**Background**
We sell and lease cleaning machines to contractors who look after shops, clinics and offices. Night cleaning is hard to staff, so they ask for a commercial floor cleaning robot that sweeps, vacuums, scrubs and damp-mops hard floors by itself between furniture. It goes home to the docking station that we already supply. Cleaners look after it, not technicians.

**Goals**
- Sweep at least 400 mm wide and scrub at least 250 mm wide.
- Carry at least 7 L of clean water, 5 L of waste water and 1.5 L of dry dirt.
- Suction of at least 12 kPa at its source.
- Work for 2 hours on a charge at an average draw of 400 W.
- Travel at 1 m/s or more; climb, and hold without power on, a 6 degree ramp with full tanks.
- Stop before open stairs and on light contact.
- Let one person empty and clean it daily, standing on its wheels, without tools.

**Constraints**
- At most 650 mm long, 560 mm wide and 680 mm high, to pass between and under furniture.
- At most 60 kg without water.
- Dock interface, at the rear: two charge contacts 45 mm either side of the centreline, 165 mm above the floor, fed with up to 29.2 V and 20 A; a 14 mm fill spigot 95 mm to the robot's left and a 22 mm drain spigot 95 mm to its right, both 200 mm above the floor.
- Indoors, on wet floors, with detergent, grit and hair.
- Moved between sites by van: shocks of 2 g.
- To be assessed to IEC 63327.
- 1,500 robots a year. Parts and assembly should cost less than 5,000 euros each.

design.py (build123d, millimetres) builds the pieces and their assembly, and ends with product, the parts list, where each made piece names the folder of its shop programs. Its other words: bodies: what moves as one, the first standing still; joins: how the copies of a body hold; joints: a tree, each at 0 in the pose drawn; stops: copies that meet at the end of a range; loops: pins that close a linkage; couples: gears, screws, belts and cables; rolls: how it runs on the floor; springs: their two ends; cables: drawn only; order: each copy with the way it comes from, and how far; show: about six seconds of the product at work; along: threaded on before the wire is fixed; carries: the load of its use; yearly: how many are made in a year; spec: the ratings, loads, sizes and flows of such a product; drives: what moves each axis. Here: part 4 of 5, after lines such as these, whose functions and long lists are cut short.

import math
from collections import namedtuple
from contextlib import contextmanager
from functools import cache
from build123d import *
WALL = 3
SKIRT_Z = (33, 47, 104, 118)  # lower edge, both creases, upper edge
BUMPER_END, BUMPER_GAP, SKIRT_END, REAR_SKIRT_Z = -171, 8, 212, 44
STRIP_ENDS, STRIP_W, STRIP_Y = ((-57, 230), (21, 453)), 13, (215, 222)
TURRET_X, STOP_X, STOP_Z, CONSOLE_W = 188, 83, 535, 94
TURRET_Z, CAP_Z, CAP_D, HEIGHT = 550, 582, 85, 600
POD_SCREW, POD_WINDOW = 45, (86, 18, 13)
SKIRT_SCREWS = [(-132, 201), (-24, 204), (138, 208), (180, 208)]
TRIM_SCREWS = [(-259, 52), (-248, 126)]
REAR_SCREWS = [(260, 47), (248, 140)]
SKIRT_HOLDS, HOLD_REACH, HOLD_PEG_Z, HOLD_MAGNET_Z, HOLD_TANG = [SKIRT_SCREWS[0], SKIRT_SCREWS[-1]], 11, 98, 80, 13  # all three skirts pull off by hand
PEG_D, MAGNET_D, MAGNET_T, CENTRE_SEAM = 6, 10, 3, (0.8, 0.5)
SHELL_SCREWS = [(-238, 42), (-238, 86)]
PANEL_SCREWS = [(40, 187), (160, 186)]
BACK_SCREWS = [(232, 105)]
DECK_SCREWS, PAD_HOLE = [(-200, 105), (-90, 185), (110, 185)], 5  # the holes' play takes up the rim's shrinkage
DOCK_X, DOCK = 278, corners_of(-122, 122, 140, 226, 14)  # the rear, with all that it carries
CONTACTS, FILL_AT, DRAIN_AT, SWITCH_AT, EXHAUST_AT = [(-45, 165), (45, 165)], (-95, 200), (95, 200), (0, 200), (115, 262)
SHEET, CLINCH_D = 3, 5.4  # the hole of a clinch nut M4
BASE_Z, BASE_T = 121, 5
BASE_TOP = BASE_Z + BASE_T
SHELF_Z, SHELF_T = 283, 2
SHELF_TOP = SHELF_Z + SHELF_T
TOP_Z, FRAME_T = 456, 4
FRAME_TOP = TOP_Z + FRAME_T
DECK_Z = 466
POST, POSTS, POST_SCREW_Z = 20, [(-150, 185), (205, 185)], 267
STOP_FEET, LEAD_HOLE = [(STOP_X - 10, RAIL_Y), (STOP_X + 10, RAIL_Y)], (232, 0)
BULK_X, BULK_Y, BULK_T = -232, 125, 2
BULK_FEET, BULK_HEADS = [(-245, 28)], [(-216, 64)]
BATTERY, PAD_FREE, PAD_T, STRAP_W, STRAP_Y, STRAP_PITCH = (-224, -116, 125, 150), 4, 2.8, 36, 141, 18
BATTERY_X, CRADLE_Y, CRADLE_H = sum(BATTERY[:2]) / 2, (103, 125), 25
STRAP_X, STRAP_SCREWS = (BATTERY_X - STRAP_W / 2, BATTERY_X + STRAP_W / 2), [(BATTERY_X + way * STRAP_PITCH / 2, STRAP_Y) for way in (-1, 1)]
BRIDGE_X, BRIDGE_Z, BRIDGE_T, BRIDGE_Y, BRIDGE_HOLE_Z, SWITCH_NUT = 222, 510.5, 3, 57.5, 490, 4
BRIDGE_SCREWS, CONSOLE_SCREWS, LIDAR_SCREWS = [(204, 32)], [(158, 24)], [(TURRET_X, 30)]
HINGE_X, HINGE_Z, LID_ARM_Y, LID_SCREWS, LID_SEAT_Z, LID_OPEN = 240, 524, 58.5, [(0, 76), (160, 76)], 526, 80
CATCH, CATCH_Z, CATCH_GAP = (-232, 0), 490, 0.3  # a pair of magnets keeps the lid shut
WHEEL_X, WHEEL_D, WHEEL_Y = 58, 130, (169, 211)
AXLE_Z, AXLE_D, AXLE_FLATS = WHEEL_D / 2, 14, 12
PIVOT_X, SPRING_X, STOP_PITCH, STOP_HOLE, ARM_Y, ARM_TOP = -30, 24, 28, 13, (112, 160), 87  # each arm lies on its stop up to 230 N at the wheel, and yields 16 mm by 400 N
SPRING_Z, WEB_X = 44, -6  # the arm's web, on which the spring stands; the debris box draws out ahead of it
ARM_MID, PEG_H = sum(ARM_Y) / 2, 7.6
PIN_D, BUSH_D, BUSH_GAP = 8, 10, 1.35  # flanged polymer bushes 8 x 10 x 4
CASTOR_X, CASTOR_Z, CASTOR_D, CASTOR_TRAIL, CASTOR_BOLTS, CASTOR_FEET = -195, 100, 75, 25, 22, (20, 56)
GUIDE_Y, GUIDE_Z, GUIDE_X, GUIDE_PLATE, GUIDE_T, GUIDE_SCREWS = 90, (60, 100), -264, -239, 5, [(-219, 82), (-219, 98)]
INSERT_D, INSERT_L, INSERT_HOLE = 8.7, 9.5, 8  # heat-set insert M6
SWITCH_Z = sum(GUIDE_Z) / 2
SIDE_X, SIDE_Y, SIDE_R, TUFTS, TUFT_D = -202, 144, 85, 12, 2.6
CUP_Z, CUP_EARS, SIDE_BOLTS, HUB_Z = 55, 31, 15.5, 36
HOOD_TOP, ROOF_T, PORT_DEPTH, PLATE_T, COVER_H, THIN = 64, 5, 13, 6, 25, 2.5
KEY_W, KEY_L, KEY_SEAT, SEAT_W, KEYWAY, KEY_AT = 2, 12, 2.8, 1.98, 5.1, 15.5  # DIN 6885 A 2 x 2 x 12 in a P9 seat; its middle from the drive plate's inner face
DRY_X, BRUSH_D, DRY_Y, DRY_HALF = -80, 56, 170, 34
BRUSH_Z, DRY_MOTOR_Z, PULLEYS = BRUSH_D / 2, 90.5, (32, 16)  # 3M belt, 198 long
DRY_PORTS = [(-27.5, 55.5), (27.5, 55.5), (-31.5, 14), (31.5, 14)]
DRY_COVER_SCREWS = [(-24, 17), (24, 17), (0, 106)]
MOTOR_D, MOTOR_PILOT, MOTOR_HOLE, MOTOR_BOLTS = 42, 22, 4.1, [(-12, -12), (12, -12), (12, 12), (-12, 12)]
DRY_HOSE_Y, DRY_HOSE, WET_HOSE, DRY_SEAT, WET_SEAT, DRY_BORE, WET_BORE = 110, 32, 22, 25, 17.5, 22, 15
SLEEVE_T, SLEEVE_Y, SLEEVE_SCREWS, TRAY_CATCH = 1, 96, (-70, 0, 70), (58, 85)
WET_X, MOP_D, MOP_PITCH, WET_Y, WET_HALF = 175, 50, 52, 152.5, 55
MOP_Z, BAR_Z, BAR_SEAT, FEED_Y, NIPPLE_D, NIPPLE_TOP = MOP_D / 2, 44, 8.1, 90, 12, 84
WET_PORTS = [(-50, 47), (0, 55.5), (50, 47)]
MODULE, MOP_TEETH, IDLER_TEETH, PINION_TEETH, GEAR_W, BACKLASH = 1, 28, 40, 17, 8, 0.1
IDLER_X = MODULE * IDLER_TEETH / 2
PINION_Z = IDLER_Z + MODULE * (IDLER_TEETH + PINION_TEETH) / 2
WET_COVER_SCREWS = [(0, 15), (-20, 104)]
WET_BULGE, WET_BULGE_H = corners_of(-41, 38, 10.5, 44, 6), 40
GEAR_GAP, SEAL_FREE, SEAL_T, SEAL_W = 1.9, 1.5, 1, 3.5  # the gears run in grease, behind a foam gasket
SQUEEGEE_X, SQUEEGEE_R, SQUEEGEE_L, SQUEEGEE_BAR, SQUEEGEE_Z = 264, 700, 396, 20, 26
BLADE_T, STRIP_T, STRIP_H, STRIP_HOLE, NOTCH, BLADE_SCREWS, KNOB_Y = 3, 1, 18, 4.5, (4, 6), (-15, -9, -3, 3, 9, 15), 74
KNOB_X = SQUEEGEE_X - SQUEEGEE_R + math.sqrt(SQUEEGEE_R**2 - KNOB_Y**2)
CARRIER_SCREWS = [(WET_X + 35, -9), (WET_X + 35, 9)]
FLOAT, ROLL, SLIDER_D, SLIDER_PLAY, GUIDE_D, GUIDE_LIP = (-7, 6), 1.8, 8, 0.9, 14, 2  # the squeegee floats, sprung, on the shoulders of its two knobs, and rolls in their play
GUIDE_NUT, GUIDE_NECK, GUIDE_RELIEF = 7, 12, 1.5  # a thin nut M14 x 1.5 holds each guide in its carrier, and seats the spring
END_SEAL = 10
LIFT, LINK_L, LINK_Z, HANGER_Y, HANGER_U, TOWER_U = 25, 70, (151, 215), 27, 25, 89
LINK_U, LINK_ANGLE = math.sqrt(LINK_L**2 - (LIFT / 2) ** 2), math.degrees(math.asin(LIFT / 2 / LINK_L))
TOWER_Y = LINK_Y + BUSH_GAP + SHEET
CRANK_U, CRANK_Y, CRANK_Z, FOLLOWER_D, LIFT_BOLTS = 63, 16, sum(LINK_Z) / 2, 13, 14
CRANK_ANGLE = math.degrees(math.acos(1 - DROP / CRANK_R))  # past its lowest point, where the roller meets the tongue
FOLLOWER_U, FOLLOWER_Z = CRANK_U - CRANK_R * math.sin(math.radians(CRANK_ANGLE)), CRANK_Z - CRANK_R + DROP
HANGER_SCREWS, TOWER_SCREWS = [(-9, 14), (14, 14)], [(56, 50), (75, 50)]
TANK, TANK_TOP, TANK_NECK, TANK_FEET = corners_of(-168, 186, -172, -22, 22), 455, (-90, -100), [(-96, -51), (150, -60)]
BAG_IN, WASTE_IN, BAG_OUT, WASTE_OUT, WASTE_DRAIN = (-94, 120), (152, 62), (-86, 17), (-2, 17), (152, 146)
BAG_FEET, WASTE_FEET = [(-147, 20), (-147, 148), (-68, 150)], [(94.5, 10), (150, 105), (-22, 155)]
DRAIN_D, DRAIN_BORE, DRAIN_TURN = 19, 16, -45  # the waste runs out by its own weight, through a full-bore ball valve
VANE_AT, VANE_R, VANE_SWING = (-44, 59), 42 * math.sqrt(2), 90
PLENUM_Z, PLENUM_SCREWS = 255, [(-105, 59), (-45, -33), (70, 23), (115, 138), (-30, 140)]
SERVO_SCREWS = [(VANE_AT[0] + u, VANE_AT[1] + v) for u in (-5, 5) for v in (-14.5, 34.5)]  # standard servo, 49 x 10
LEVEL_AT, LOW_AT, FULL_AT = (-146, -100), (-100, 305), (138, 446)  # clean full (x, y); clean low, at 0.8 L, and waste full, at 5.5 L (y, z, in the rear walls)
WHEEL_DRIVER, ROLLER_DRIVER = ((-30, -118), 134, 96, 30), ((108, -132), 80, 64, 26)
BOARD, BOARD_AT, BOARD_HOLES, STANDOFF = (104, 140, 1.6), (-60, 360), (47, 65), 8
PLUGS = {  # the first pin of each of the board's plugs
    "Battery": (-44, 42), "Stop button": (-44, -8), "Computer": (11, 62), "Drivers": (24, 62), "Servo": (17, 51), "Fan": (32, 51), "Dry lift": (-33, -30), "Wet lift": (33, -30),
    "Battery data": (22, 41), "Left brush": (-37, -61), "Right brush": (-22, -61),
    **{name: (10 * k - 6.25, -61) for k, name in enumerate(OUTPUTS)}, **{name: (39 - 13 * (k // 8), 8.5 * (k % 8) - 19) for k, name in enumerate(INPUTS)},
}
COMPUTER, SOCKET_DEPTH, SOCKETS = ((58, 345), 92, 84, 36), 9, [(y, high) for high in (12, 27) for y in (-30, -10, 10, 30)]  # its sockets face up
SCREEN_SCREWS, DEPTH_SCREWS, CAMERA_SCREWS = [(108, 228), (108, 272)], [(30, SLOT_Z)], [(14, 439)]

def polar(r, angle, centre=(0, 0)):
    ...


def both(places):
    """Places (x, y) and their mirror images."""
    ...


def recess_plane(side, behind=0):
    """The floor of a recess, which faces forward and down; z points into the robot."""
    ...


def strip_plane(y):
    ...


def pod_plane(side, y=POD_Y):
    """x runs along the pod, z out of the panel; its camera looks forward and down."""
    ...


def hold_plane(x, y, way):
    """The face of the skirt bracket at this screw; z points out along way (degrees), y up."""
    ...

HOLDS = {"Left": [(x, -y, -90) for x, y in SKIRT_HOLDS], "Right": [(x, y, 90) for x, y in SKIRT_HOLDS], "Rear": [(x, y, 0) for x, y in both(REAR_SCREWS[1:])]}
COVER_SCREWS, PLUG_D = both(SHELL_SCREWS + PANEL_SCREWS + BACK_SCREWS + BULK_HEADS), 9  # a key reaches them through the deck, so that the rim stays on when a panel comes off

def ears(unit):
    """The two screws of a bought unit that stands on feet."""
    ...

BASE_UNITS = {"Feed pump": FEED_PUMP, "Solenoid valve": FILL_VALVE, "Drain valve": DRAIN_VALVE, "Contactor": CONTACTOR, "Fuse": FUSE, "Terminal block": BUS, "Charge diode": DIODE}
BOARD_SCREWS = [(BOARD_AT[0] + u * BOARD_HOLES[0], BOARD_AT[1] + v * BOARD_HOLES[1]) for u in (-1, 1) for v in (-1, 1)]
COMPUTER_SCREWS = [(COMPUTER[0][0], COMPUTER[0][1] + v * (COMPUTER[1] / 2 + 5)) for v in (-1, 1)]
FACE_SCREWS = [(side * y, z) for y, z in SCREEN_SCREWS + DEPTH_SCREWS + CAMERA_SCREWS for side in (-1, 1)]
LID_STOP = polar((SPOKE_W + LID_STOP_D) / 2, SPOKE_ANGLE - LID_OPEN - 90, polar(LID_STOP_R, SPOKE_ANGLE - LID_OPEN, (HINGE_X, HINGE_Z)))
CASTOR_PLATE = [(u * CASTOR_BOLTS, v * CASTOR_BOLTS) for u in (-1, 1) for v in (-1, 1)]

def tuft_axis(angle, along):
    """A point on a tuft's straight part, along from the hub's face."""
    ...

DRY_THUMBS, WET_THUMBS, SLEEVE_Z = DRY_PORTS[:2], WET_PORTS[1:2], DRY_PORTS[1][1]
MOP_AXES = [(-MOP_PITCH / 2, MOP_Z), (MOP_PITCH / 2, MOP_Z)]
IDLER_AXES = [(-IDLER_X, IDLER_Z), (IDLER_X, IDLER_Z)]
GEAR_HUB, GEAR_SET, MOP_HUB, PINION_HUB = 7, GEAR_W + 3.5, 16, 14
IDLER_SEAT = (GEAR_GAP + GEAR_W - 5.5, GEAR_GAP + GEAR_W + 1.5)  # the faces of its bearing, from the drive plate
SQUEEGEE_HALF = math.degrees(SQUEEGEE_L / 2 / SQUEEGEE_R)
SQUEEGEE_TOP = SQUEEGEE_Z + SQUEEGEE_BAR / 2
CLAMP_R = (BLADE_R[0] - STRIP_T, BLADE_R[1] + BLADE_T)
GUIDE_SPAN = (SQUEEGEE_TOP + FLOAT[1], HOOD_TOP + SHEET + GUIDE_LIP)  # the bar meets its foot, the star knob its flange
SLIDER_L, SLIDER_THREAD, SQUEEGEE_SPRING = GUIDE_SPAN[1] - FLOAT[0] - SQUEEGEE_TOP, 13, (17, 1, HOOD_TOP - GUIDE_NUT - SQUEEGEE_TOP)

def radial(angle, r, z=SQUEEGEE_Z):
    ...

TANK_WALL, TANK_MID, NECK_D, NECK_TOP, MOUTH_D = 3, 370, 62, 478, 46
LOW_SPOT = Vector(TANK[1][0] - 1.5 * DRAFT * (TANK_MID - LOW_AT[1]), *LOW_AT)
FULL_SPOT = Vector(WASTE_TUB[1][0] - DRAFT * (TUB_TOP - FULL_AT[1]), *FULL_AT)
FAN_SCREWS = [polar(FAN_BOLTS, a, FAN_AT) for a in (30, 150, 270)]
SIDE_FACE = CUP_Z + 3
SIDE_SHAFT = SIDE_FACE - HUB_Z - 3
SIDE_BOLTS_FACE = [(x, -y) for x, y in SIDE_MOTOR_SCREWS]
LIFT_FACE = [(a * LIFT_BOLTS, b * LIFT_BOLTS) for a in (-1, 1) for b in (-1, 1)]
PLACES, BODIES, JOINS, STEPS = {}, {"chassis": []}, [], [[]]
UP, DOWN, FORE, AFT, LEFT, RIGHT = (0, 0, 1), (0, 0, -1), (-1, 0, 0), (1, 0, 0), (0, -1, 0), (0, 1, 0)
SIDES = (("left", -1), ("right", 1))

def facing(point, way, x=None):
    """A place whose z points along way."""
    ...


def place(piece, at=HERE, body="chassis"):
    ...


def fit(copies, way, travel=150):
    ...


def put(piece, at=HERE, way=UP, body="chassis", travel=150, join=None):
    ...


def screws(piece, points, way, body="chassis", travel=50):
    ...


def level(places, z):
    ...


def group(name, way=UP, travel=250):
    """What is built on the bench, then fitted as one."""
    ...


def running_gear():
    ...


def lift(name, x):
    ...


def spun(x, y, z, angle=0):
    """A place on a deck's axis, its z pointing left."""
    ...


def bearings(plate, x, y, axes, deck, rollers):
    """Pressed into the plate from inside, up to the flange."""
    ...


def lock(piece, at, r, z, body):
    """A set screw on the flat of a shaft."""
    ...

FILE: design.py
def dry_deck():
    deck, x, face = "dry deck", DRY_X, -DRY_Y - PLATE_T
    with group(deck, DOWN):
        hood_ = put("Brush hood", Pos(x, 0), body=deck)
        for piece in ("Front lip", "Rear lip"):
            put(piece, Pos(x, 0), RIGHT, deck, 400, (hood_, "press"))
        put("Box sleeve", Pos(x, 0), AFT, deck)
        screws("Screw M4x6", [(x + DRY_HALF + SLEEVE_T, y, SLEEVE_Z) for y in SLEEVE_SCREWS], AFT, deck)
        put("Dry spigot", Pos(x, DRY_HOSE_Y, HOOD_TOP), body=deck, join=(hood_, "press"))  # with retaining compound
        with group("brush drive end", LEFT):
            rings = bearings(put("Brush drive plate", spun(x, -DRY_Y, 0), body=deck), x, -DRY_Y, [(0, BRUSH_Z)], deck, ["brush roller"])
            fit([place("Brush motor", spun(x, -DRY_Y, DRY_MOTOR_Z), deck), place("Brush motor rotor", spun(x, -DRY_Y, DRY_MOTOR_Z), "brush rotor")], RIGHT)
            screws("Screw M3x12", [(x + u, face, DRY_MOTOR_Z + v) for u, v in MOTOR_BOLTS], LEFT, deck)
        screws("Countersunk screw M4x16", [(x + u, face, z) for u, z in DRY_PORTS], LEFT, deck)
        put("Brush shaft", spun(x, 0, BRUSH_Z), RIGHT, "brush roller", 420, (rings[0], "press"))
        small, big = spun(x, face - 2, DRY_MOTOR_Z), spun(x, face - 2, BRUSH_Z)
        put("Motor pulley", small, LEFT, "brush rotor")
        lock("Set screw M3x4", small, 6, 16, "brush rotor")
        put("Belt", spun(x, face - 4, 0), LEFT, deck)
        put("Roller pulley", big, LEFT, "brush roller")
        lock("Set screw M3x4", big, 7.5, 16, "brush roller")
        put("Belt cover", spun(x, face, 0), LEFT, deck)
        screws("Screw M4x30", [(x + u, face - COVER_H, z) for u, z in DRY_COVER_SCREWS], LEFT, deck)
    screws("Screw M4x8", [(x + u, y, HOOD_TOP + SHEET) for u, y in both(HANGER_SCREWS)], UP, deck, 200)


def meshed(phase, count, centre, other_count, other_centre, near=0):
    """The angle of a tooth of the other gear, as near to near as it can be."""
    line, pitch = math.degrees(math.atan2(other_centre[1] - centre[1], other_centre[0] - centre[0])), 360 / other_count
    angle = line + 180 - (phase - line) * count / other_count + pitch / 2
    return angle + round((near - angle) / pitch) * pitch


MOPS, IDLERS = ["front mop", "rear mop"], ["front idler", "rear idler"]

IDLER_PHASES = [meshed(180, MOP_TEETH, MOP_AXES[0], IDLER_TEETH, IDLER_AXES[0])]
IDLER_PHASES.append(meshed(IDLER_PHASES[0], IDLER_TEETH, IDLER_AXES[0], IDLER_TEETH, IDLER_AXES[1]))
MOP_PHASES = [180, meshed(IDLER_PHASES[1], IDLER_TEETH, IDLER_AXES[1], MOP_TEETH, MOP_AXES[1])]
PINION_PHASE = meshed(IDLER_PHASES[0], IDLER_TEETH, IDLER_AXES[0], PINION_TEETH, (-IDLER_X, PINION_Z), 90)


def wet_deck():
    deck, x, face = "wet deck", WET_X, -WET_Y - PLATE_T
    with group(deck, DOWN):
        put("Mop hood", Pos(x, 0), body=deck)
        with group("mop drive end", LEFT):
            plate = put("Mop drive plate", spun(x, -WET_Y, 0), body=deck)
            rings = bearings(plate, x, -WET_Y, MOP_AXES, deck, MOPS)
            for u, z in IDLER_AXES:
                put("Idler stud", spun(x + u, face, z), LEFT, deck, 30, (plate, "press"))
            fit([place("Mop motor", spun(x - IDLER_X, -WET_Y, PINION_Z), deck), place("Mop motor shaft", spun(x - IDLER_X, -WET_Y, PINION_Z, PINION_PHASE), "mop pinion")], RIGHT)
            screws("Screw M3x12", [(x - IDLER_X + u, face, PINION_Z + v) for u, v in MOTOR_BOLTS], LEFT, deck)
        screws("Countersunk screw M4x16", [(x + u, face, z) for u, z in WET_PORTS], LEFT, deck)
        shafts = [put("Mop shaft", spun(x + u, 0, z, phase), RIGHT, mop, 400, (ring, "press")) for (u, z), mop, phase, ring in zip(MOP_AXES, MOPS, MOP_PHASES, rings)]
        nipple = put("Water nipple", Pos(x, FEED_Y), body=deck)
        bar = put("Water bar", spun(x, 0, BAR_Z), RIGHT, deck, 400, (plate, "glue"))
        JOINS.append([nipple, bar, "glue"])
        for side in (-1, 1):
            put("Bar plug", facing((x, -side * face, BAR_Z), (0, side, 0)), (0, side, 0), deck, 20, (bar, "press"))
        gears = [*(("Mop gear", *rest) for rest in zip(MOP_AXES, MOPS, MOP_PHASES, shafts)), ("Pinion", (-IDLER_X, PINION_Z), "mop pinion", PINION_PHASE, "Mop motor shaft-1")]
        for piece, (u, z), body, phase, shaft in gears:
            put("Key", spun(x + u, -WET_Y - KEY_AT, z, phase) * Pos(KEY_SEAT, 0), Plane(spun(x, 0, 0, phase)).x_dir, body, 5, (shaft, "press"))
            put(piece, at := spun(x + u, face - GEAR_GAP, z, phase), LEFT, body)
            lock("Set screw M3x3", at, KEY_SEAT + KEY_W + 3, GEAR_SET, body)
        for k, ((u, z), idler, phase) in enumerate(zip(IDLER_AXES, IDLERS, IDLER_PHASES), 1):
            with group(idler, LEFT):
                gear, at = put("Idler gear", spun(x + u, face - GEAR_GAP, z, phase), body=idler), facing((x + u, face - GEAR_GAP - GEAR_W, z), RIGHT)
                JOINS.append([fit([place("Bearing outer ring", at, idler), place("Bearing inner ring", at, deck)], LEFT, 20)[0], gear, "press"])
            put("E-clip", facing((x + u, face - IDLER_SEAT[1] - 0.15, z), LEFT, (u, 0, 0)), (-u / IDLER_X, 0, 0), deck, 10, (f"Idler stud-{k}", "snap"))
        put("Gear gasket", spun(x, face, 0), LEFT, deck, join=(plate, "glue"))
        put("Gear cover", spun(x, face, 0), LEFT, deck)
        for (u, z), piece, high in zip(WET_COVER_SCREWS, ("Screw M4x45", "Screw M4x30"), (WET_BULGE_H, COVER_H)):
            screws(piece, [(x + u, face - high, z)], LEFT, deck)
        for name, side in SIDES:
            with group(f"{name} carrier"):
                carrier = put("Squeegee carrier", Pos(0, side * KNOB_Y), body=deck)
                put("Squeegee guide", Pos(KNOB_X, side * KNOB_Y), body=deck, join=(carrier, "press"))
                screws("Guide nut", [(KNOB_X, side * KNOB_Y, HOOD_TOP)], DOWN, deck)
            screws("Screw M4x8", [(u, side * KNOB_Y + v, HOOD_TOP + SHEET) for u, v in CARRIER_SCREWS], UP, deck)
            screws("Star knob", [(KNOB_X, side * KNOB_Y, SQUEEGEE_TOP + SLIDER_L)], UP, "squeegee", 60)  # it stays in its guide when the squeegee is off
    screws("Screw M4x8", [(x - u, y, HOOD_TOP + SHEET) for u, y in both(HANGER_SCREWS)], UP, deck, 200)


def service_parts():
    """What the operator takes out by hand, with the robot standing and its skirts pulled off."""
    fit([place("Squeegee spring", Pos(KNOB_X, side * KNOB_Y, SQUEEGEE_TOP), "wet deck") for side in (-1, 1)], DOWN)
    with group("squeegee", DOWN):
        at = Pos(SQUEEGEE_X - SQUEEGEE_R, 0)
        body = put("Squeegee body", at, body="squeegee")
        put("Wet spigot", Pos(SQUEEGEE_X, 0, SQUEEGEE_TOP), body="squeegee", join=(body, "press"))  # with retaining compound
        for a in (math.degrees(END_SEAL / SQUEEGEE_R) - SQUEEGEE_HALF, SQUEEGEE_HALF):
            put("End seal", at * facing(radial(a, SQUEEGEE_R, 0), radial(a - 90, 1, 0), radial(a, 1, 0)), DOWN, "squeegee", join=(body, "glue"))
        for blade, clamp, r, way in (("Front blade", "Front clamp", CLAMP_R[0], -1), ("Rear blade", "Rear clamp", CLAMP_R[1] + STRIP_T, 1)):
            put(blade, at, (way, 0, 0), "squeegee")
            put(clamp, at, (way, 0, 0), "squeegee")
            for a in BLADE_SCREWS:
                screws("Screw M4x12", [at.position + Vector(radial(a, r))], radial(a, way, 0), "squeegee")
    put("Brush roller", spun(DRY_X, 0, BRUSH_Z), RIGHT, "brush roller", 450)
    for (u, z), mop, phase in zip(MOP_AXES, MOPS, MOP_PHASES):
        put("Mop roller", spun(WET_X + u, 0, z, phase), RIGHT, mop, 450)
    for name, deck, x, y, axes, rollers, thumbs in (("Brush", "dry deck", DRY_X, DRY_Y, [(0, BRUSH_Z)], ["brush roller"], DRY_THUMBS), ("Mop", "wet deck", WET_X, WET_Y, MOP_AXES, MOPS, WET_THUMBS)):
        with group(f"{name.lower()} idle end", RIGHT):
            bearings(put(f"{name} idle plate", spun(x, y + PLATE_T, 0), body=deck), x, y, axes, deck, rollers)
        screws("Thumb screw", [(x + u, y + PLATE_T, z) for u, z in thumbs], RIGHT, deck, 100)
    put("Debris box", Pos(DRY_X, 0), RIGHT, "dry deck", 400, ("Box sleeve-1", "snap"))


def clinch(piece, sheet, points, way, body="chassis"):
    """Studs go in from the sheet's far face and point along way; nuts stand on the near face."""
    copies = fit([place(piece, facing(p, way), body) for p in points], -Vector(way) if piece == "Stud" else way, 20)
    JOINS.extend([copy, sheet, "press"] for copy in copies)


def upper_works():
    for piece, unit in BASE_UNITS.items():
        put(piece, Pos(*unit[0], BASE_TOP))
        screws("Screw M4x8", level(ears(unit), BASE_TOP + 4), UP)
    fit([place("Battery pad", Pos(BATTERY_X, y, BASE_TOP)) for y in (-28, 28)], UP)
    fit([place("Battery cradle", Pos(BATTERY_X, 0) * Rot(0, 0, turn)) for turn in (0, 180)], UP)
    put("Battery", Pos(0, 0, BASE_TOP + PAD_T), travel=400)
    JOINS.extend([f"Battery pad-{k}", "Base plate-1", "glue"] for k in (1, 2))
    put("Battery strap", travel=400)
    screws("Screw M4x8", level(both(STRAP_SCREWS), BASE_TOP + 2 * SHELF_T), UP)
    with group("tank shelf"):
        shelf, studs = put("Shelf"), PLENUM_SCREWS + ears(WHEEL_DRIVER) + ears(ROLLER_DRIVER)
        clinch("Stud", shelf, level(studs, SHELF_TOP), DOWN)
        for side in (-1, 1):
            clinch("Clinch nut", shelf, [(x, side * (y - POST / 2 - SHELF_T), POST_SCREW_Z) for x, y in POSTS], (0, -side, 0))
        tubs = [put("Bag chamber"), put("Waste tank")]
        put("Level sensor", facing(FULL_SPOT, AFT), AFT, travel=20, join=(tubs[1], "snap"))
        screws("Tapping screw 3.5x13", level(BAG_FEET + WASTE_FEET, SHELF_Z), DOWN)
        put("Plenum felt", way=DOWN, join=(shelf, "glue"))
        with group("suction unit", DOWN):
            put("Plenum")
            put("Fan", way=DOWN)
            screws("Screw M4x8", level(FAN_SCREWS, PLENUM_Z + THIN), UP)
            at, swung = Pos(*VANE_AT, PLENUM_Z), Rot(0, 0, -VANE_SWING / 2)
            fit([place("Servo", at), place("Servo spline", at * swung, "air vane")], DOWN)
            screws("Tapping screw 2.9x9.5", level(SERVO_SCREWS, PLENUM_Z - 2.5), DOWN)
            put("Air vane", Pos(*VANE_AT) * swung, body="air vane")
            screws("Screw M3x8", [(*VANE_AT, PLENUM_Z + 17.5)], UP, "air vane")
        for piece, unit in (("Wheel driver", WHEEL_DRIVER), ("Roller driver", ROLLER_DRIVER)):
            put(piece, facing((*unit[0], SHELF_Z), DOWN, AFT), DOWN)
        screws("Nut M4", level(studs, SHELF_Z - 4), DOWN)
    for side in (-1, 1):
        screws("Screw M4x25", [(x, side * (y + POST / 2), POST_SCREW_Z) for x, y in POSTS], (0, side, 0))
    with group("clean water"):
        tank = put("Clean tank", join=(shelf, "rests"))
        put("Level sensor", Pos(*LEVEL_AT, TANK_TOP), join=(tank, "snap"))
        put("Level sensor", facing(LOW_SPOT, AFT), AFT, travel=20, join=(tank, "snap"))
        for x, y in TANK_FEET:
            put("Tank fitting", Pos(x, y, SHELF_TOP - 10), DOWN, join=(tank, "snap"))
    with group("electronics", FORE):
        wall, back = put("Bulkhead"), BULK_X + BULK_T
        clinch("Stud", wall, [(BULK_X, y, z) for y, z in COMPUTER_SCREWS], AFT)
        clinch("Clinch nut", wall, level(both(BULK_HEADS), TOP_Z - BULK_T), DOWN)
        for y, z in BOARD_SCREWS:
            put("Standoff", facing((BULK_X, y, z), AFT), FORE, travel=20, join=(wall, "press"))
        for piece in ("Display", "Depth camera", "Colour camera"):
            put(piece, way=FORE)
        screws("Screw M3x6", [(back, y, z) for y, z in FACE_SCREWS], AFT)
        put("Control board", facing((BULK_X + STANDOFF, *BOARD_AT), AFT, RIGHT), AFT)
        screws("Screw M3x6", [(BULK_X + STANDOFF + BOARD[2], y, z) for y, z in BOARD_SCREWS], AFT)
        put("Computer", facing((back, *COMPUTER[0]), AFT, UP), AFT)
        screws("Nut M4", [(back + 4, y, z) for y, z in COMPUTER_SCREWS], AFT)
    screws("Screw M4x6", level(both(BULK_FEET), BASE_TOP + BULK_T), UP)
    with group("frame unit"):
        put("Frame grommet", Pos(*LEAD_HOLE, TOP_Z), travel=20, join=(put("Top frame"), "snap"))
    screws("Screw M6x16", level(both(POSTS), FRAME_TOP), UP)
    screws("Screw M4x8", level(both(BULK_HEADS), FRAME_TOP), UP)
    return tubs, tank


CONTACT_STACK = [("Washer", 1.6), ("Contact nut", 5.2), ("Cable lug", 1), ("Wave washer", 0.5), ("Contact nut", 5.2)]  # the lug lies between two nuts, so no plastic bears the contact's pressure


def covers():
    with group("face", FORE, 350):
        shell = put("Front shell")
        put("Display window", way=FORE, join=(shell, "glue"))
        put("Camera bezel", way=FORE, join=(shell, "glue"))
        for side in (-1, 1):
            put("Range sensor", (at := recess_plane(side, WALL + 0.4)).location * Pos(2 * side, 0), at.z_dir, join=(shell, "glue"))
    with group("back", AFT):
        put("Rear panel")
        for piece, nut, (y, z) in (("Water port", "Port nut", FILL_AT), ("Drain port", "Switch nut", DRAIN_AT), ("Main switch", "Switch nut", SWITCH_AT)):
            screws(piece, [(DOCK_X, y, z)], AFT)
            screws(nut, [(DOCK_X - WALL, y, z)], FORE)
        screws("Charge contact", [(DOCK_X, y, z) for y, z in CONTACTS], AFT)
        x = DOCK_X - WALL
        for piece, high in CONTACT_STACK:
            fit([place(piece, facing((x, y, z), FORE, UP)) for y, z in CONTACTS], FORE, 50)
            x -= high
    for name, side in SIDES:
        out = (0, side, 0)
        with group(f"{name} flank", out):
            panel, at = put(f"{name.title()} panel"), pod_plane(side)
            put("Pod camera", at.location, out, join=(panel, "glue"))
            put("Pod", at.location, out)
            screws("Tapping screw 2.9x13", [at.from_local_coords((x, 0, -WALL)) for x in (-POD_SCREW, POD_SCREW)], (0, -side, 0))
            middle = strip_plane(-side * STRIP_Y[0])
            at = facing(middle.origin, out, middle.x_dir)
            lens = put("Light strip", at, out, join=(panel, "glue"))
            put("LED strip", at, (0, -side, 0), join=(lens, "glue"))
    screws("Screw M4x8", level(both(SHELL_SCREWS + PANEL_SCREWS + BACK_SCREWS), FRAME_TOP + WALL), UP)
    put("Waist trim", way=FORE)
    screws("Screw M4x8", level(both(TRIM_SCREWS), SKIRT_Z[3]), DOWN)
    screws("Screw M4x8", level(both([at for at in SKIRT_SCREWS if at not in SKIRT_HOLDS] + REAR_SCREWS[:1]), SKIRT_Z[3]), DOWN, travel=130)
    brackets = {}
    for x, y, way in (hold for holds in HOLDS.values() for hold in holds):
        brackets[x, y] = place("Skirt bracket", Location((x, y, 0), (0, 0, way)))
        STEPS[-1].append({"put": [brackets[x, y]], "path": [[0, 0, -12], [round(v) for v in (*polar(80, way), 0)]]})
        screws("Screw M4x10", [(x, y, SKIRT_Z[3] - SHELF_T)], DOWN, travel=130)
    service_parts()
    for name, holds in HOLDS.items():
        out = hold_plane(*holds[0]).z_dir
        with group(f"{name.lower()} skirt unit", out):
            skirt = put(f"{name} skirt")
            for x, y, way in holds:
                magnet = put("Skirt magnet", hold_plane(x, y, way).location * Pos(0, HOLD_MAGNET_Z), -out, travel=20, join=(skirt, "glue"))
                JOINS.append([magnet, brackets[x, y], "magnet"])
    with group("bumper unit", DOWN):
        bumper = put("Bumper", body="bumper")
        for side in (-1, 1):
            y = side * GUIDE_Y
            put("Magnet", facing((GUIDE_X, y, SWITCH_Z + 3), FORE), AFT, "bumper", 20, (bumper, "glue"))
            for z in GUIDE_Z:
                put("Insert", facing((GUIDE_X, y, z), AFT), AFT, "bumper", 20, (bumper, "press"))  # knurled, and set with heat
                put("Bumper spring", facing((GUIDE_X, y, z), AFT), AFT)
            put("Bumper bracket", Pos(0, y), AFT)
            screws("Guide screw", [(GUIDE_PLATE + GUIDE_T, y, z) for z in GUIDE_Z], AFT, "bumper")
            screws("Hall switch", [(GUIDE_PLATE + GUIDE_T, y, SWITCH_Z + 3)], AFT)
    screws("Screw M5x10", level(both(GUIDE_SCREWS), BASE_Z - GUIDE_T), DOWN)


def top(tubs, tank):
    rim = put("Top rim")
    screws("Screw M4x16", level(both(DECK_SCREWS), DECK_Z + WALL), UP)
    put("Catch magnet", Pos(*CATCH, CATCH_Z - MAGNET_T), travel=20, join=(rim, "glue"))
    JOINS.extend([plug_, "Top rim-1", "snap"] for plug_ in screws("Blanking plug", level(COVER_SCREWS, DECK_Z + WALL), UP, travel=20))
    put("Neck seal", Pos(*TANK_NECK, DECK_Z + WALL), travel=30, join=("Top rim-1", "snap"))
    for piece, tub_ in (("Filter", 0), ("Dust bag", 0), ("Float guard", 1), ("Strainer", 1)):
        put(piece, travel=250, join=(tubs[tub_], "press"))  # pushed onto its pipe's taper by hand, and pulled off for service
    for name, tub_ in zip(("Bag", "Waste"), tubs):
        with group(f"{name.lower()} cover"):
            lid = put(f"{name} lid")
            JOINS.append([put(f"{name} gasket", way=DOWN, join=(lid, "press")), tub_, "press"])  # the lid is pulled out by hand, with its gasket
    put("Tank cap", Pos(*TANK_NECK, NECK_TOP), join=(tank, "press"))  # pulled out by hand to fill the tank
    with group("bridge unit"):
        bridge = put("Bridge")
        clinch("Clinch nut", bridge, level(both(CONSOLE_SCREWS + LIDAR_SCREWS), BRIDGE_Z - BRIDGE_T), DOWN)
        put("Bridge grommet", facing((BRIDGE_X - BRIDGE_T, 0, BRIDGE_HOLE_Z), AFT), AFT, travel=40, join=(bridge, "snap"))
    screws("Screw M4x16", level(both(BRIDGE_SCREWS), DECK_Z + WALL + BRIDGE_T), UP)
    put("Stop bracket")
    screws("Screw M4x16", level(STOP_FEET, DECK_Z + WALL + SHEET), UP)
    put("Lidar", Pos(TURRET_X, 0))
    screws("Screw M4x8", level(both(LIDAR_SCREWS), BRIDGE_Z + 3), UP)
    with group("lid unit"):
        lid = put("Lid", body="lid")
        put("Catch magnet", Pos(*CATCH, CATCH_Z + CATCH_GAP), DOWN, "lid", 20, (lid, "glue"))
        arms = [put(f"{name.title()} lid arm", way=DOWN, body="lid") for name, _ in SIDES]
        screws("Tapping screw 3.5x13", level(both(LID_SCREWS), LID_SEAT_Z - SHEET), DOWN, "lid")
    for arm, side in zip(arms, (-1, 1)):
        at = facing((HINGE_X, 0, HINGE_Z), (0, side, 0))
        spindle, barrel = fit([place("Hinge spindle", at), place("Hinge barrel", at, "lid")], (0, side, 0))
        JOINS.extend([[spindle, bridge, "press"], [barrel, arm, "press"]])
        screws("Stop screw", [(LID_STOP[0], side * BRIDGE_Y, LID_STOP[1])], (0, side, 0))
    with group("console unit"):
        console, at = put("Console"), Pos(STOP_X, 0, STOP_Z)
        fit([place("Stop switch", at), place("Stop button", at, "stop button")], UP)
        screws("Switch nut", [(STOP_X, 0, STOP_Z - WALL)], DOWN)
    screws("Screw M4x8", level(both(CONSOLE_SCREWS), BRIDGE_Z + WALL), UP)
    neck = put("Turret neck", Pos(TURRET_X, 0, TURRET_Z), join=(console, "glue"))  # foam tape, peeled off to reach the console's screws
    bowl = put("Turret bowl", Pos(TURRET_X, 0, CAP_Z), join=(neck, "glue"))
    put("Turret cap", Pos(TURRET_X, 0, CAP_Z + 11), join=(bowl, "glue"))
    for name, side in SIDES:
        body, at = f"{name} brush", Pos(SIDE_X, side * SIDE_Y)
        with group(body, DOWN):
            hub = put("Brush hub", at, body=body)
            for k in range(TUFTS):
                a = 360 * k / TUFTS
                put("Tuft", at * Rot(0, 0, a), Vector(tuft_axis(a, 1)) - Vector(tuft_axis(a, 0)), body, 15, (hub, "glue"))
        screws("Screw M3x10", [(SIDE_X, side * SIDE_Y, HUB_Z)], DOWN, body)


running_gear()
lift("dry", DRY_X)
lift("wet", WET_X)
dry_deck()
wet_deck()
inner_works = upper_works()
covers()
top(*inner_works)


def made(name, material, finish):
    return {"folder": name.lower().replace(" ", "_"), "material": material, "finish": finish}


def bought(name, material, finish, grams, *threads):
    return {"bought": name, "material": material, "finish": finish, "grams": grams, **({"threads": list(threads)} if threads else {})}


PITCH = {3: 0.5, 4: 0.7, 5: 0.8, 6: 1, 12: 1.75, 14: 1.5, 22: 1}


def male(d, start, end):
    return {"male": True, "d": d, "pitch": PITCH[d], "from": [0, 0, start], "to": [0, 0, end]}


def female(d, places, start, end, plane=Plane.XY):
    return [{"male": False, "d": d, "pitch": PITCH[d], "from": list(plane.from_local_coords((u, v, start))), "to": list(plane.from_local_coords((u, v, end)))} for u, v in places]


def face_threads(places):
    return female(3, [(side * y, z) for y, z in places for side in (-1, 1)], BULK_X, BULK_X - 6, Plane.YZ)


def pulley_thread(r):
    return female(3, [(0, 16)], r, 2.5, Plane.YZ)


HUB_MOTOR = "5 inch brushless hub servo motor 24 V 150 W with Hall sensors, 1024 line encoder, spring-applied holding brake 6 N m (24 V 8 W) and PU tyre"
CASTOR = "twin-wheel plate castor 75 mm, 50 kg"
SIDE_MOTOR = "DC gear motor 37 mm, 24 V 12 W, 30:1"
LIFT_MOTOR = "self-locking worm gear motor 40 mm, 24 V 15 W, 200:1, with an absolute encoder on its output"
BRUSH_MOTOR = "brushless motor 42 mm, 24 V 70 W, 3000 rpm, with Hall sensors"
MOP_MOTOR = "brushless planetary gear motor 42 mm, 24 V 105 W, 3.7:1, with Hall sensors"
BEARING = "stainless flanged ball bearing F608-2RS, clearance C3"
SERVO = "waterproof standard servo 5 V, 1.5 N m"
HINGE = "knurled press-in torque hinge 1.2 N m"
STOP = "emergency stop switch 22 mm, latching, NC contact 24 V 6 A"
METAL, BLACK = ("steel", "zinc steel"), ("ABS", "black plastic")

BOUGHT = {
    **{name: {"bought": "ISO7380 " + name.split()[-1]} for name in PLACES if name.startswith("Screw")},
    **{name: {"bought": "TAPPING " + name.split()[-1]} for name in PLACES if name.startswith("Tapping")},
    **{name: {"bought": "ISO4026 " + name.split()[-1]} for name in PLACES if name.startswith("Set screw")},
    "Countersunk screw M4x16": {"bought": "ISO10642 M4x16"},
    "Stop screw": {"bought": "ISO4762 M4x6"},
    "Axle nut": {"bought": "ISO4035 M14x1.5"},
    "Guide nut": {"bought": "ISO4035 M14x1.5", "material": "stainless steel", "finish": "stainless steel"},
    "Contact nut": {"bought": "ISO4032 M6"},
    "Port nut": {"bought": "ISO4035 M12"},
    "E-clip": {"bought": "DIN6799 6"},
    "Insert": bought("knurled heat-set insert M6, 8.7 x 9.5, for an 8 mm hole", "brass", "brass", 1.8, *female(6, [(0, 0)], 0, -INSERT_L)),
    "Dowel 4x12": {"bought": "ISO2338 4x12"},
    "Dowel 4x20": {"bought": "ISO2338 4x20"},
    "Key": bought("parallel key DIN 6885 A 2 x 2 x 12", "steel", "steel", 0.4),
    "Skirt magnet": {"bought": "MAGNET 10x3"},
    "Catch magnet": {"bought": "MAGNET 10x3"},
    "Wave washer": {"bought": "DIN137 M6"},
    "Cable lug": bought("crimped ring lug M6 for 4 mm2", "copper", "tin", 2),
    "Neck seal": bought("diaphragm grommet for a 68 mm hole", "rubber EPDM", "black rubber", 8),
    "Tail roller": bought("sealed stud roller 22 x 10, M5", *METAL, 22, male(5, 0, -5)),
    "Magnet": {"bought": "MAGNET 6x3"},
    "Stud": {"bought": "STUD M4x12"},
    "Nut M4": {"bought": "ISO10511 M4"},
    "Clinch nut": {"bought": "CLINCH M4"},
    "Washer": {"bought": "ISO7089 M6"},
    **{name: bought(f"cable grommet 14 x 18 x {t}", "rubber", "black rubber", 1) for name, t in (("Grommet", BASE_T), ("Frame grommet", FRAME_T), ("Bridge grommet", BRIDGE_T))},
    "Blanking plug": bought("blanking plug for a 9 mm hole", "rubber", "black rubber", 0.4),
    "Level sensor": bought("optical level switch 5 V in a barbed grommet for a 12 mm hole", "rubber EPDM", "black rubber", 8),
    "Charge diode": bought("ideal diode module 30 V 30 A", *BLACK, 35),
    "Standoff": {"bought": "STANDOFF M3x8"},
    "Switch nut": bought("panel nut M22x1", "PA6", "black plastic", 2, *female(22, [(0, 0)], 0, 4)),
    "Bush": bought("flanged polymer bush 8 x 10 x 4", "acetal (POM)", "#c8c090 plastic", 0.3),
    "Guide screw": bought("shoulder screw ISO 7379 8 x 30, M6", *METAL, 18, male(6, -30, -41)),
    "Cam follower": bought("stud cam follower 13 mm, M5", *METAL, 14, male(5, 0, -7)),
    "Thumb screw": bought("thumb screw M4x16, knob 18", *BLACK, 5, male(4, 0, -16)),
    "Star knob": bought("stainless shoulder screw ISO 7379 8 x 40, M6, with a star knob", "stainless steel", "black plastic", 26, male(6, -SLIDER_L, -SLIDER_L - 11)),
    "Hub motor axle": bought(HUB_MOTOR, *METAL, 1500, male(14, ARM_Y[0] + 2, ARM_Y[0] - 10)),
    "Hub motor wheel": bought(HUB_MOTOR, "aluminium", "#34343a plastic", 1300),
    "Castor plate": bought(CASTOR, *METAL, 170, *female(5, CASTOR_PLATE, CASTOR_Z, CASTOR_Z - 5)),
    "Castor fork": bought(CASTOR, "zinc", "black paint", 180),
    "Castor wheels": bought(CASTOR, "PA6", "black plastic", 200),
    "Side motor": bought(SIDE_MOTOR, *METAL, 210, *female(3, SIDE_BOLTS_FACE, 0, -7)),
    "Side motor shaft": bought(SIDE_MOTOR, *METAL, 10, *female(3, [(0, 0)], SIDE_SHAFT, SIDE_SHAFT - 9)),
    "Lift motor": bought(LIFT_MOTOR, *METAL, 360, *female(4, LIFT_FACE, 0, -8)),
    "Lift motor shaft": bought(LIFT_MOTOR, *METAL, 18),
    "Brush motor": bought(BRUSH_MOTOR, "steel", "black paint", 480, *female(3, MOTOR_BOLTS, 0, -7)),
    "Brush motor rotor": bought(BRUSH_MOTOR, *METAL, 8),
    "Mop motor": bought(MOP_MOTOR, "steel", "black paint", 950, *female(3, MOTOR_BOLTS, 0, -7)),
    "Mop motor shaft": bought(MOP_MOTOR, *METAL, 16),
    "Bearing outer ring": bought(BEARING, "stainless steel", "stainless steel", 10),
    "Bearing inner ring": bought(BEARING, "stainless steel", "stainless steel", 4),
    "Roller pulley": bought("timing pulley 3M, 32 teeth, bore 8", "aluminium", "aluminium", 24, *pulley_thread(9)),
    "Motor pulley": bought("timing pulley 3M, 16 teeth, bore 5", "aluminium", "aluminium", 7, *pulley_thread(6.5)),
    "Belt": bought("timing belt 198-3M-9", "rubber", "black rubber", 5),
    "Brush roller": bought("brush roller 56 x 336, nylon bristles on a PP core", "PP", "#30486c plastic", 260),
    "Mop roller": bought("microfibre mop roller 50 x 300", "felt", "#d8dce4 felt", 190),
    "Tuft": bought("nylon bristle tuft 2.6 x 90", "PA6", "black plastic", 0.5),
    "Bar plug": bought("tube plug 6 mm", "silicone", "black rubber", 0.3),
    "Battery": bought("sealed LiFePO4 battery 25.6 V 37.5 Ah, IP65 sockets, with thermistors and an 80 A protection board on CAN", "steel", "#284878 paint", 9000),
    "Fan": bought("brushless bypass vacuum fan 24 V 300 W, 15 kPa, with its driver", "PA6-GF30", "#909498 plastic", 1200, *female(4, FAN_SCREWS, PLENUM_Z, PLENUM_Z - 8)),
    "Servo": bought(SERVO, *BLACK, 58),
    "Servo spline": bought(SERVO, *METAL, 3, *female(3, [(0, 0)], 15, 8)),
    "Feed pump": bought("peristaltic pump 24 V 8 W, 0.4 L/min, tight when it stands", *BLACK, 280),
    "Drain valve": bought("motorised angle ball valve 15 mm bore, 24 V 5 W, self-closing, with a hand knob", "PP", "#909498 plastic", 330),
    "Solenoid valve": bought("solenoid water valve 24 V 5 W, normally closed", "PA6", "white plastic", 110),
    "Contactor": bought("sealed DC contactor 100 A, coil 24 V 3 W", *BLACK, 200),
    "Fuse": bought("fuse 80 A in a sealed holder", *BLACK, 45),
    "Terminal block": bought("sealed terminal block, three rails, 100 A, with six blade fuses", "PA6", "#909498 plastic", 220),
    "Wheel driver": bought("dual hub servo driver 24 V 2 x 15 A, CAN, with two brake outputs", "aluminium", "black paint", 450),
    "Roller driver": bought("dual brushless driver 24 V 2 x 10 A, CAN", "aluminium", "black paint", 190),
    "Computer": bought("navigation computer 24 V 25 W with radio and inertial unit, in a finned case", "aluminium", "aluminium", 480),
    "Display": bought("display module 248 x 137, 24 V 6 W", "glass", "black plastic", 380, *face_threads(SCREEN_SCREWS)),
    "Depth camera": bought("stereo depth camera, USB 5 V 3 W", "aluminium", "#30303a paint", 75, *face_threads(DEPTH_SCREWS)),
    "Colour camera": bought("colour camera, USB 5 V 1 W", *BLACK, 18, *face_threads(CAMERA_SCREWS)),
    "Pod camera": bought("depth camera module, USB 5 V 2 W", "ABS", "#0c0c10 plastic", 40),
    "Range sensor": bought("time-of-flight range sensor 5 V", *BLACK, 4),
    "Cliff sensor": bought("infrared cliff sensor 5 V", *BLACK, 4),
    "Hall switch": bought("threaded Hall switch M6, 5 V, 20 mT", "stainless steel", "stainless steel", 7, male(6, 0, -19)),
    "Lidar": bought("360 degree lidar 5 V 2 W", *BLACK, 130),
    "Stop switch": bought(STOP, "PA6", "black plastic", 35, male(22, 0, -13)),
    "Stop button": bought(STOP, "PC", "#d02020 plastic", 6),
    "Main switch": bought("rotary battery switch 22 mm, 32 V 100 A", "PA6", "black plastic", 45, male(22, 0, -13)),
    "LED strip": bought("LED bar 24 V 2 W, cyan", "PC", "white plastic", 6),
    "Hinge spindle": bought(HINGE, *METAL, 7),
    "Hinge barrel": bought(HINGE, *METAL, 10),
    "Dust bag": bought("nonwoven dust bag 2 L with a self-closing collar", "felt", "white felt", 30),
    "Filter": bought("pleated cartridge filter 52 x 110", "PP", "white plastic", 45),
    "Float guard": bought("float shut-off cage", "PP", "#e0c030 plastic", 30),
    "Strainer": bought("strainer basket 44 mm", "PP", "#e0c030 plastic", 20),
    "Tank cap": bought("vented tank bung 46 mm", "rubber EPDM", "#2868b8 rubber", 30),
    "Tank fitting": bought("barbed tank grommet for a 12 mm hole, with hose tail", "rubber EPDM", "black rubber", 3),
}

MADE = {
    "Bumper": ("ABS", "#3c3c44 plastic"),
    "Left skirt": ("ABS", "#3c3c44 plastic"),
    "Right skirt": ("ABS", "#3c3c44 plastic"),
    "Rear skirt": ("ABS", "#3c3c44 plastic"),
    "Waist trim": ("ABS", "chrome"),
    "Front shell": ("ABS", "#2a2a33 paint"),
    "Display window": ("PC", "#141418 plastic"),
    "Camera bezel": ("ABS", "#34343e plastic"),
    "Left panel": ("ABS", "#b0b0b9 paint"),
    "Right panel": ("ABS", "#b0b0b9 paint"),
    "Rear panel": ("ABS", "#b0b0b9 paint"),
    "Top rim": ("ABS", "#46464f plastic"),
    "Lid": ("ABS", "#d4d4da paint"),
    "Console": ("ABS", "#26262c plastic"),
    "Turret neck": ("PC", "#1c1c22 plastic"),
    "Turret bowl": ("ABS", "chrome"),
    "Turret cap": ("ABS", "#c4c4ca paint"),
    "Light strip": ("PC", "#62bcd0 plastic"),
    "Pod": ("ABS", "#383840 paint"),
    "Base plate": ("mild steel S235", "black paint"),
    "Post": ("aluminium 6063-T6", "aluminium"),
    "Shelf": ("steel DC01", "zinc steel"),
    "Top frame": ("mild steel S235", "zinc steel"),
    "Bulkhead": ("steel DC01", "zinc steel"),
    "Battery pad": ("foam", "black foam"),
    "Stop bracket": ("mild steel S235", "zinc steel"),
    "Plenum felt": ("felt", "grey felt"),
    "Battery strap": ("steel DC01", "zinc steel"),
    "Bridge": ("structural steel S355", "zinc steel"),
    "Left lid arm": ("structural steel S355", "zinc steel"),
    "Right lid arm": ("structural steel S355", "zinc steel"),
    "Wheel arm": ("mild steel S235", "zinc steel"),
    "Wheel bracket": ("mild steel S235", "zinc steel"),
    "Wheel pin": ("stainless steel 303", "stainless steel"),
    "Axle spacer": ("aluminium 6061-T6", "aluminium"),
    "Spring peg": ("acetal (POM)", "white plastic"),
    "Wheel spring": ("spring steel", "blackened steel"),
    "Bumper spring": ("stainless steel 304", "stainless steel"),
    "Castor bracket": ("mild steel S235", "zinc steel"),
    "Bumper bracket": ("mild steel S235", "zinc steel"),
    "Lift tower": ("mild steel S235", "zinc steel"),
    "Lift link": ("mild steel S235", "zinc steel"),
    "Hanger": ("mild steel S235", "zinc steel"),
    "Tower pin": ("stainless steel 303", "stainless steel"),
    "Hanger pin": ("stainless steel 303", "stainless steel"),
    "Crank": ("aluminium 6061-T6", "aluminium"),
    "Motor cup": ("PA6-GF30", "black plastic"),
    "Brush hub": ("PA6", "black plastic"),
    "Brush hood": ("aluminium 6063-T6", "#26262a anodised aluminium"),
    "Mop hood": ("aluminium 6063-T6", "#26262a anodised aluminium"),
    "Brush drive plate": ("aluminium 5052-H32", "#26262a anodised aluminium"),
    "Brush idle plate": ("aluminium 5052-H32", "#26262a anodised aluminium"),
    "Mop drive plate": ("aluminium 5052-H32", "#26262a anodised aluminium"),
    "Mop idle plate": ("aluminium 5052-H32", "#26262a anodised aluminium"),
    "Brush shaft": ("stainless steel 303", "stainless steel"),
    "Mop shaft": ("stainless steel 303", "stainless steel"),
    "Belt cover": ("ABS", "#303036 plastic"),
    "Gear cover": ("ABS", "#303036 plastic"),
    "Mop gear": ("alloy steel 42CrMo4", "blackened steel"),
    "Pinion": ("alloy steel 42CrMo4", "blackened steel"),
    "Idler gear": ("alloy steel 42CrMo4", "blackened steel"),
    "Water bar": ("stainless steel 304", "stainless steel"),
    "Dry spigot": ("aluminium 6061-T6", "aluminium"),
    "Wet spigot": ("aluminium 6061-T6", "aluminium"),
    "Debris box": ("PP", "#303036 plastic"),
    "Squeegee body": ("aluminium 6061-T6", "#26262a anodised aluminium"),
    "Front blade": ("rubber NR", "#8c3418 rubber"),
    "Rear blade": ("rubber NR", "#8c3418 rubber"),
    "Front clamp": ("stainless steel 304", "stainless steel"),
    "Rear clamp": ("stainless steel 304", "stainless steel"),
    "Squeegee carrier": ("stainless steel 304", "stainless steel"),
    "Clean tank": ("HDPE", "#dfe8ee plastic"),
    "Bag chamber": ("PP", "#70747c plastic"),
    "Waste tank": ("PP", "#70747c plastic"),
    "Bag lid": ("PP-GF30", "#50545c plastic"),
    "Waste lid": ("PP-GF30", "#50545c plastic"),
    "Bag gasket": ("rubber EPDM", "black rubber"),
    "Waste gasket": ("rubber EPDM", "black rubber"),
    "Plenum": ("PP-GF30", "black plastic"),
    "Air vane": ("acetal (POM)", "white plastic"),
    "Charge contact": ("brass C360", "nickel"),
    "Water port": ("acetal (POM)", "black plastic"),
    "Control board": ("FR4", "green"),
    "Battery cradle": ("steel DC01", "zinc steel"),
    "Skirt bracket": ("steel DC01", "zinc steel"),
    "Tail leg": ("mild steel S235", "zinc steel"),
    "Mudguard": ("PP", "black plastic"),
    "Front lip": ("rubber EPDM", "black rubber"),
    "Rear lip": ("rubber EPDM", "black rubber"),
    "Box sleeve": ("stainless steel 304", "stainless steel"),
    "Gear gasket": ("foam", "black foam"),
    "Idler stud": ("stainless steel 303", "stainless steel"),
    "Water nipple": ("stainless steel 303", "stainless steel"),
    "End seal": ("foam", "black foam"),

    "Squeegee guide": ("acetal (POM)", "white plastic"),
    "Squeegee spring": ("stainless steel 304", "stainless steel"),
    "Drain port": ("acetal (POM)", "black plastic"),
}
JOINTS, DRIVES, STOPS, SPRINGS, LOOPS = [], [], [], [], []
CRANK_UP = 180 - CRANK_ANGLE


def hinge(name, on, at, axis, **more):
    JOINTS.append({"name": name, "type": "hinge", "on": on, "moves": name, "at": list(at), "axis": list(axis), **more})


def drive(joint, case, output, k, rated, peak, speed, **more):
    DRIVES.append({"joint": joint, "by": [f"{case}-{k}", f"{output}-{k}"], "rated": rated, "peak": peak, "speed": speed, **more})


ARM_SWING = round(math.degrees((STOP_HOLE - PIN_D) / STOP_PITCH), 1)
for k, (name, side) in enumerate(SIDES, 1):
    arm = f"{name} arm"
    hinge(arm, "chassis", (PIVOT_X, side * ARM_MID, AXLE_Z), LEFT, range=[0, ARM_SWING])
    STOPS.extend({"joint": arm, "at": end, "between": [f"Wheel arm-{k}", f"Wheel pin-{2 * k}"]} for end in (0, ARM_SWING))
    SPRINGS.append({"copy": f"Wheel spring-{k}", "from": [arm, [SPRING_X, side * ARM_MID, SPRING_Z]], "to": ["chassis", [SPRING_X, side * ARM_MID, BASE_Z]]})
    hinge(f"{name} wheel", arm, (WHEEL_X, side * sum(WHEEL_Y) / 2, AXLE_Z), LEFT)
    drive(f"{name} wheel", "Hub motor axle", "Hub motor wheel", k, 6, 12, 1060, brake=True)
    hinge(f"{name} brush", "chassis", (SIDE_X, side * SIDE_Y, SIDE_FACE), (0, 0, side))
    drive(f"{name} brush", "Side motor", "Side motor shaft", k, 0.5, 1.5, 900)
    SPRINGS.extend({"copy": f"Bumper spring-{2 * k - 1 + n}", "from": ["bumper", [GUIDE_X, side * GUIDE_Y, z]], "to": ["chassis", [GUIDE_PLATE, side * GUIDE_Y, z]]} for n, z in enumerate(GUIDE_Z))
    SPRINGS.append({"copy": f"Squeegee spring-{k}", "from": ["squeegee", [KNOB_X, side * KNOB_Y, SQUEEGEE_TOP]], "to": ["wet deck", [KNOB_X, side * KNOB_Y, HOOD_TOP - GUIDE_NUT]]})
hinge("castor fork", "chassis", (CASTOR_X, 0, CASTOR_Z - 12), UP)
hinge("castor wheels", "castor fork", (CASTOR_X + CASTOR_TRAIL, 0, CASTOR_D / 2), LEFT)
for k, (name, x, way) in enumerate((("dry", DRY_X, 1), ("wet", WET_X, -1)), 1):
    hinge(f"{name} crank", "chassis", (x + way * CRANK_U, -way * TOWER_Y, CRANK_Z), (0, way, 0), range=[-CRANK_ANGLE, CRANK_UP])
    drive(f"{name} crank", "Lift motor", "Lift motor shaft", k, 4, 7, 90)
    hinge(f"{name} upper link", "chassis", (x + way * LINK_U, 0, LINK_Z[1]), (0, way, 0))
    hinge(f"{name} lower link", "chassis", (x + way * LINK_U, 0, LINK_Z[0]), (0, way, 0))
    hinge(f"{name} deck", f"{name} upper link", (x, 0, LINK_Z[1] - LIFT / 2), (0, way, 0))
    LOOPS.append({"between": [f"{name} deck", f"{name} lower link"], "at": [x, 0, LINK_Z[0] - LIFT / 2], "axis": [0, 1, 0]})
    LOOPS.append({"between": [f"{name} deck", f"{name} crank"], "type": "slot", "at": [x + way * FOLLOWER_U, way * (HANGER_Y - SHEET / 2), FOLLOWER_Z], "axis": [0, 1, 0], "along": [1, 0, 0]})
hinge("brush roller", "dry deck", (DRY_X, 0, BRUSH_Z), LEFT)
hinge("brush rotor", "dry deck", (DRY_X, -DRY_Y, DRY_MOTOR_Z), LEFT)
drive("brush roller", "Brush motor", "Brush motor rotor", 1, 0.42, 1.2, 9000)
for name, (u, z) in zip((*MOPS, *IDLERS, "mop pinion"), [*MOP_AXES, *IDLER_AXES, (-IDLER_X, PINION_Z)]):
    hinge(name, "wet deck", (WET_X + u, 0 if name.endswith("mop") else -WET_Y - PLATE_T - 5, z), LEFT)
drive("front mop", "Mop motor", "Mop motor shaft", 1, 1.7, 4.5, 3000)
JOINTS.append({"name": "squeegee", "type": "turn-slide", "on": "wet deck", "moves": "squeegee", "at": [KNOB_X, 0, sum(GUIDE_SPAN) / 2], "axis": list(UP), "about": list(AFT), "range": {"slide": list(FLOAT), "turn": [-ROLL, ROLL]}, "after": {"wet crank": CRANK_UP}})
hinge("air vane", "chassis", (*VANE_AT, PLENUM_Z + 10), DOWN, range=[0, VANE_SWING])
drive("air vane", "Servo", "Servo spline", 1, 0.5, 1.5, 300)
hinge("lid", "chassis", (HINGE_X, 0, HINGE_Z), RIGHT, range=[0, LID_OPEN], holds_by=["Hinge spindle-1", "Hinge barrel-1"])
JOINTS.append({"name": "bumper", "type": "slide", "on": "chassis", "moves": "bumper", "at": [GUIDE_PLATE, 0, SWITCH_Z], "axis": list(AFT), "range": [0, BUMPER_GAP]})
JOINTS.append({"name": "stop button", "type": "slide", "on": "chassis", "moves": "stop button", "at": [STOP_X, 0, STOP_Z], "axis": list(DOWN), "range": [0, 4], "holds_by": ["Stop switch-1", "Stop button-1"]})
STOPS += [
    {"joint": "bumper", "at": 0, "between": ["Guide screw-1", "Bumper bracket-1"]},
    {"joint": "bumper", "at": BUMPER_GAP, "between": ["Bumper-1", "Bumper bracket-1"]},
    {"joint": "squeegee.slide", "at": FLOAT[0], "between": ["Star knob-1", "Squeegee guide-1"]},
    {"joint": "squeegee.slide", "at": FLOAT[1], "between": ["Squeegee body-1", "Squeegee guide-1"]},
    {"joint": "lid", "at": 0, "between": ["Lid-1", "Top rim-1"]},
    {"joint": "lid", "at": LID_OPEN, "between": ["Left lid arm-1", "Stop screw-1"]},
]

# Supply rails, none of which is shown. Battery leads, 16 mm2, and the thinner charge leads are single; every other cable has both poles and its signals in one sheath.
#   25.6 V, 80 A   battery > fuse 80 A > main switch > terminal block, which feeds board (fuse 7.5 A), computer (3 A) and contactor (100 A). All peaks together are 74 A.
#   29.2 V, 20 A   charge contacts > diode > 25 A fuse on the block. The diode keeps the bare contacts dead away from the dock.
#   25.6 V, 63 A   from the contactor, back on the block's third rail, each branch with its fuse: wheel driver (2 x 15 A and both brakes; 30 A, 4 mm2),
#                  roller driver (2 x 10 A; 20 A, 2.5 mm2), fan (12 A, own driver; 15 A, 1.5 mm2).
#   25.6 V, 5 A    on the board, behind the stop button: bridges of both lifts and both side brushes; fused switches of contactor coil, pump, valves and LED bars.
#                  So the stop button cuts every drive but the shut-in air vane. Springs then close the wheels' brakes; the worm gears hold the decks without a brake.
#   5 V, 3 A       the board's converter: servo, lift encoders, cliff, bumper, range and level sensors. 3.3 V, 0.3 A: controller and CAN.
#   5 V, 3 A       the computer's ports: lidar and four cameras. The display has 25.6 V and its video from the computer.
# The cables of hub and roller motors carry three phases, Hall sensors, encoder and brake to their drivers, which the board commands by CAN; the battery reports on the same bus.
# It runs at 1.2 m/s only while the range sensors and the depth camera see floor ahead, otherwise and backward at 0.3 m/s: it then stops within the cliff sensors' lead.
# It passes straight over each tight turn again, with the pump off and suction on, to take up what the squeegee left.
# Waste full or clean low stops the feed pump and sends it to the dock. The long leads are tied to the holes in the shelf's flanges.
RED, SHEATH, SIGNAL, HOSE, TUBE = "red rubber", "black rubber", "grey rubber", "dark grey plastic", "white plastic"


def end(point, way, body="chassis"):
    return body, Vector(point), Vector(way)


def plug(name, pin=0):
    return end((BULK_X + STANDOFF + BOARD[2], BOARD_AT[0] + PLUGS[name][0] + 2.5 * pin, BOARD_AT[1] + PLUGS[name][1]), AFT)


def terminal(unit, along):
    return end((unit[0][0] + along, unit[0][1], BASE_TOP + unit[3]), UP)


def driver(unit, along):
    return end((unit[0][0] + along, unit[0][1], SHELF_Z - unit[3]), DOWN)


def computer(k):
    (y, z), (aside, high) = COMPUTER[0], SOCKETS[k]
    return end((BULK_X + BULK_T + high, y - aside, z + COMPUTER[1] / 2 - SOCKET_DEPTH), UP)


def lug(k):
    return end((DOCK_X - WALL - sum(high for _, high in CONTACT_STACK[:2]) - 3, CONTACTS[k][0], CONTACTS[k][1] + 20), UP)


def range_lead(side):
    back = recess_plane(side, WALL + 8.4)
    return end(back.from_local_coords((2 * side, 0)), back.z_dir)


def barb(unit, side):
    return end((unit[0][0] - unit[1] / 4, unit[0][1] + 10 * side, BASE_TOP + unit[3] + 10), UP)


def cable(d, finish, first, way, last):
    return {"d": d, "finish": finish, "through": [[first[0], list(first[1]), list(first[2])], *(["chassis", list(p)] for p in way), [last[0], list(last[1]), list(-last[2])]]}


CABLES = [
    cable(36, HOSE, end((DRY_X, DRY_HOSE_Y, HOOD_TOP + 20), UP, "dry deck"), [], end((*BAG_IN, 263), DOWN)),  # dry suction hose
    cable(26, HOSE, end((SQUEEGEE_X, 0, SQUEEGEE_TOP + 20), UP, "squeegee"), [(248, 14, 127), (171, 55, 200)], end((*WASTE_IN, 263), DOWN)),  # wet suction hose
    cable(36, HOSE, end((121, 112, 232), AFT), [(159, 113, 238), (202, 114, 256)], end((240, *EXHAUST_AT), FORE)),  # exhaust hose
    cable(25, HOSE, end((*WASTE_DRAIN, 265), DOWN), [], end((*WASTE_DRAIN, DRAIN_AT[1] + 38), UP)),  # waste tank to drain valve
    cable(25, HOSE, end((*polar(34, DRAIN_TURN, WASTE_DRAIN), DRAIN_AT[1]), (*polar(1, DRAIN_TURN), 0)), [(206, 102, 200)], end((246, *DRAIN_AT), FORE)),  # drain valve to port
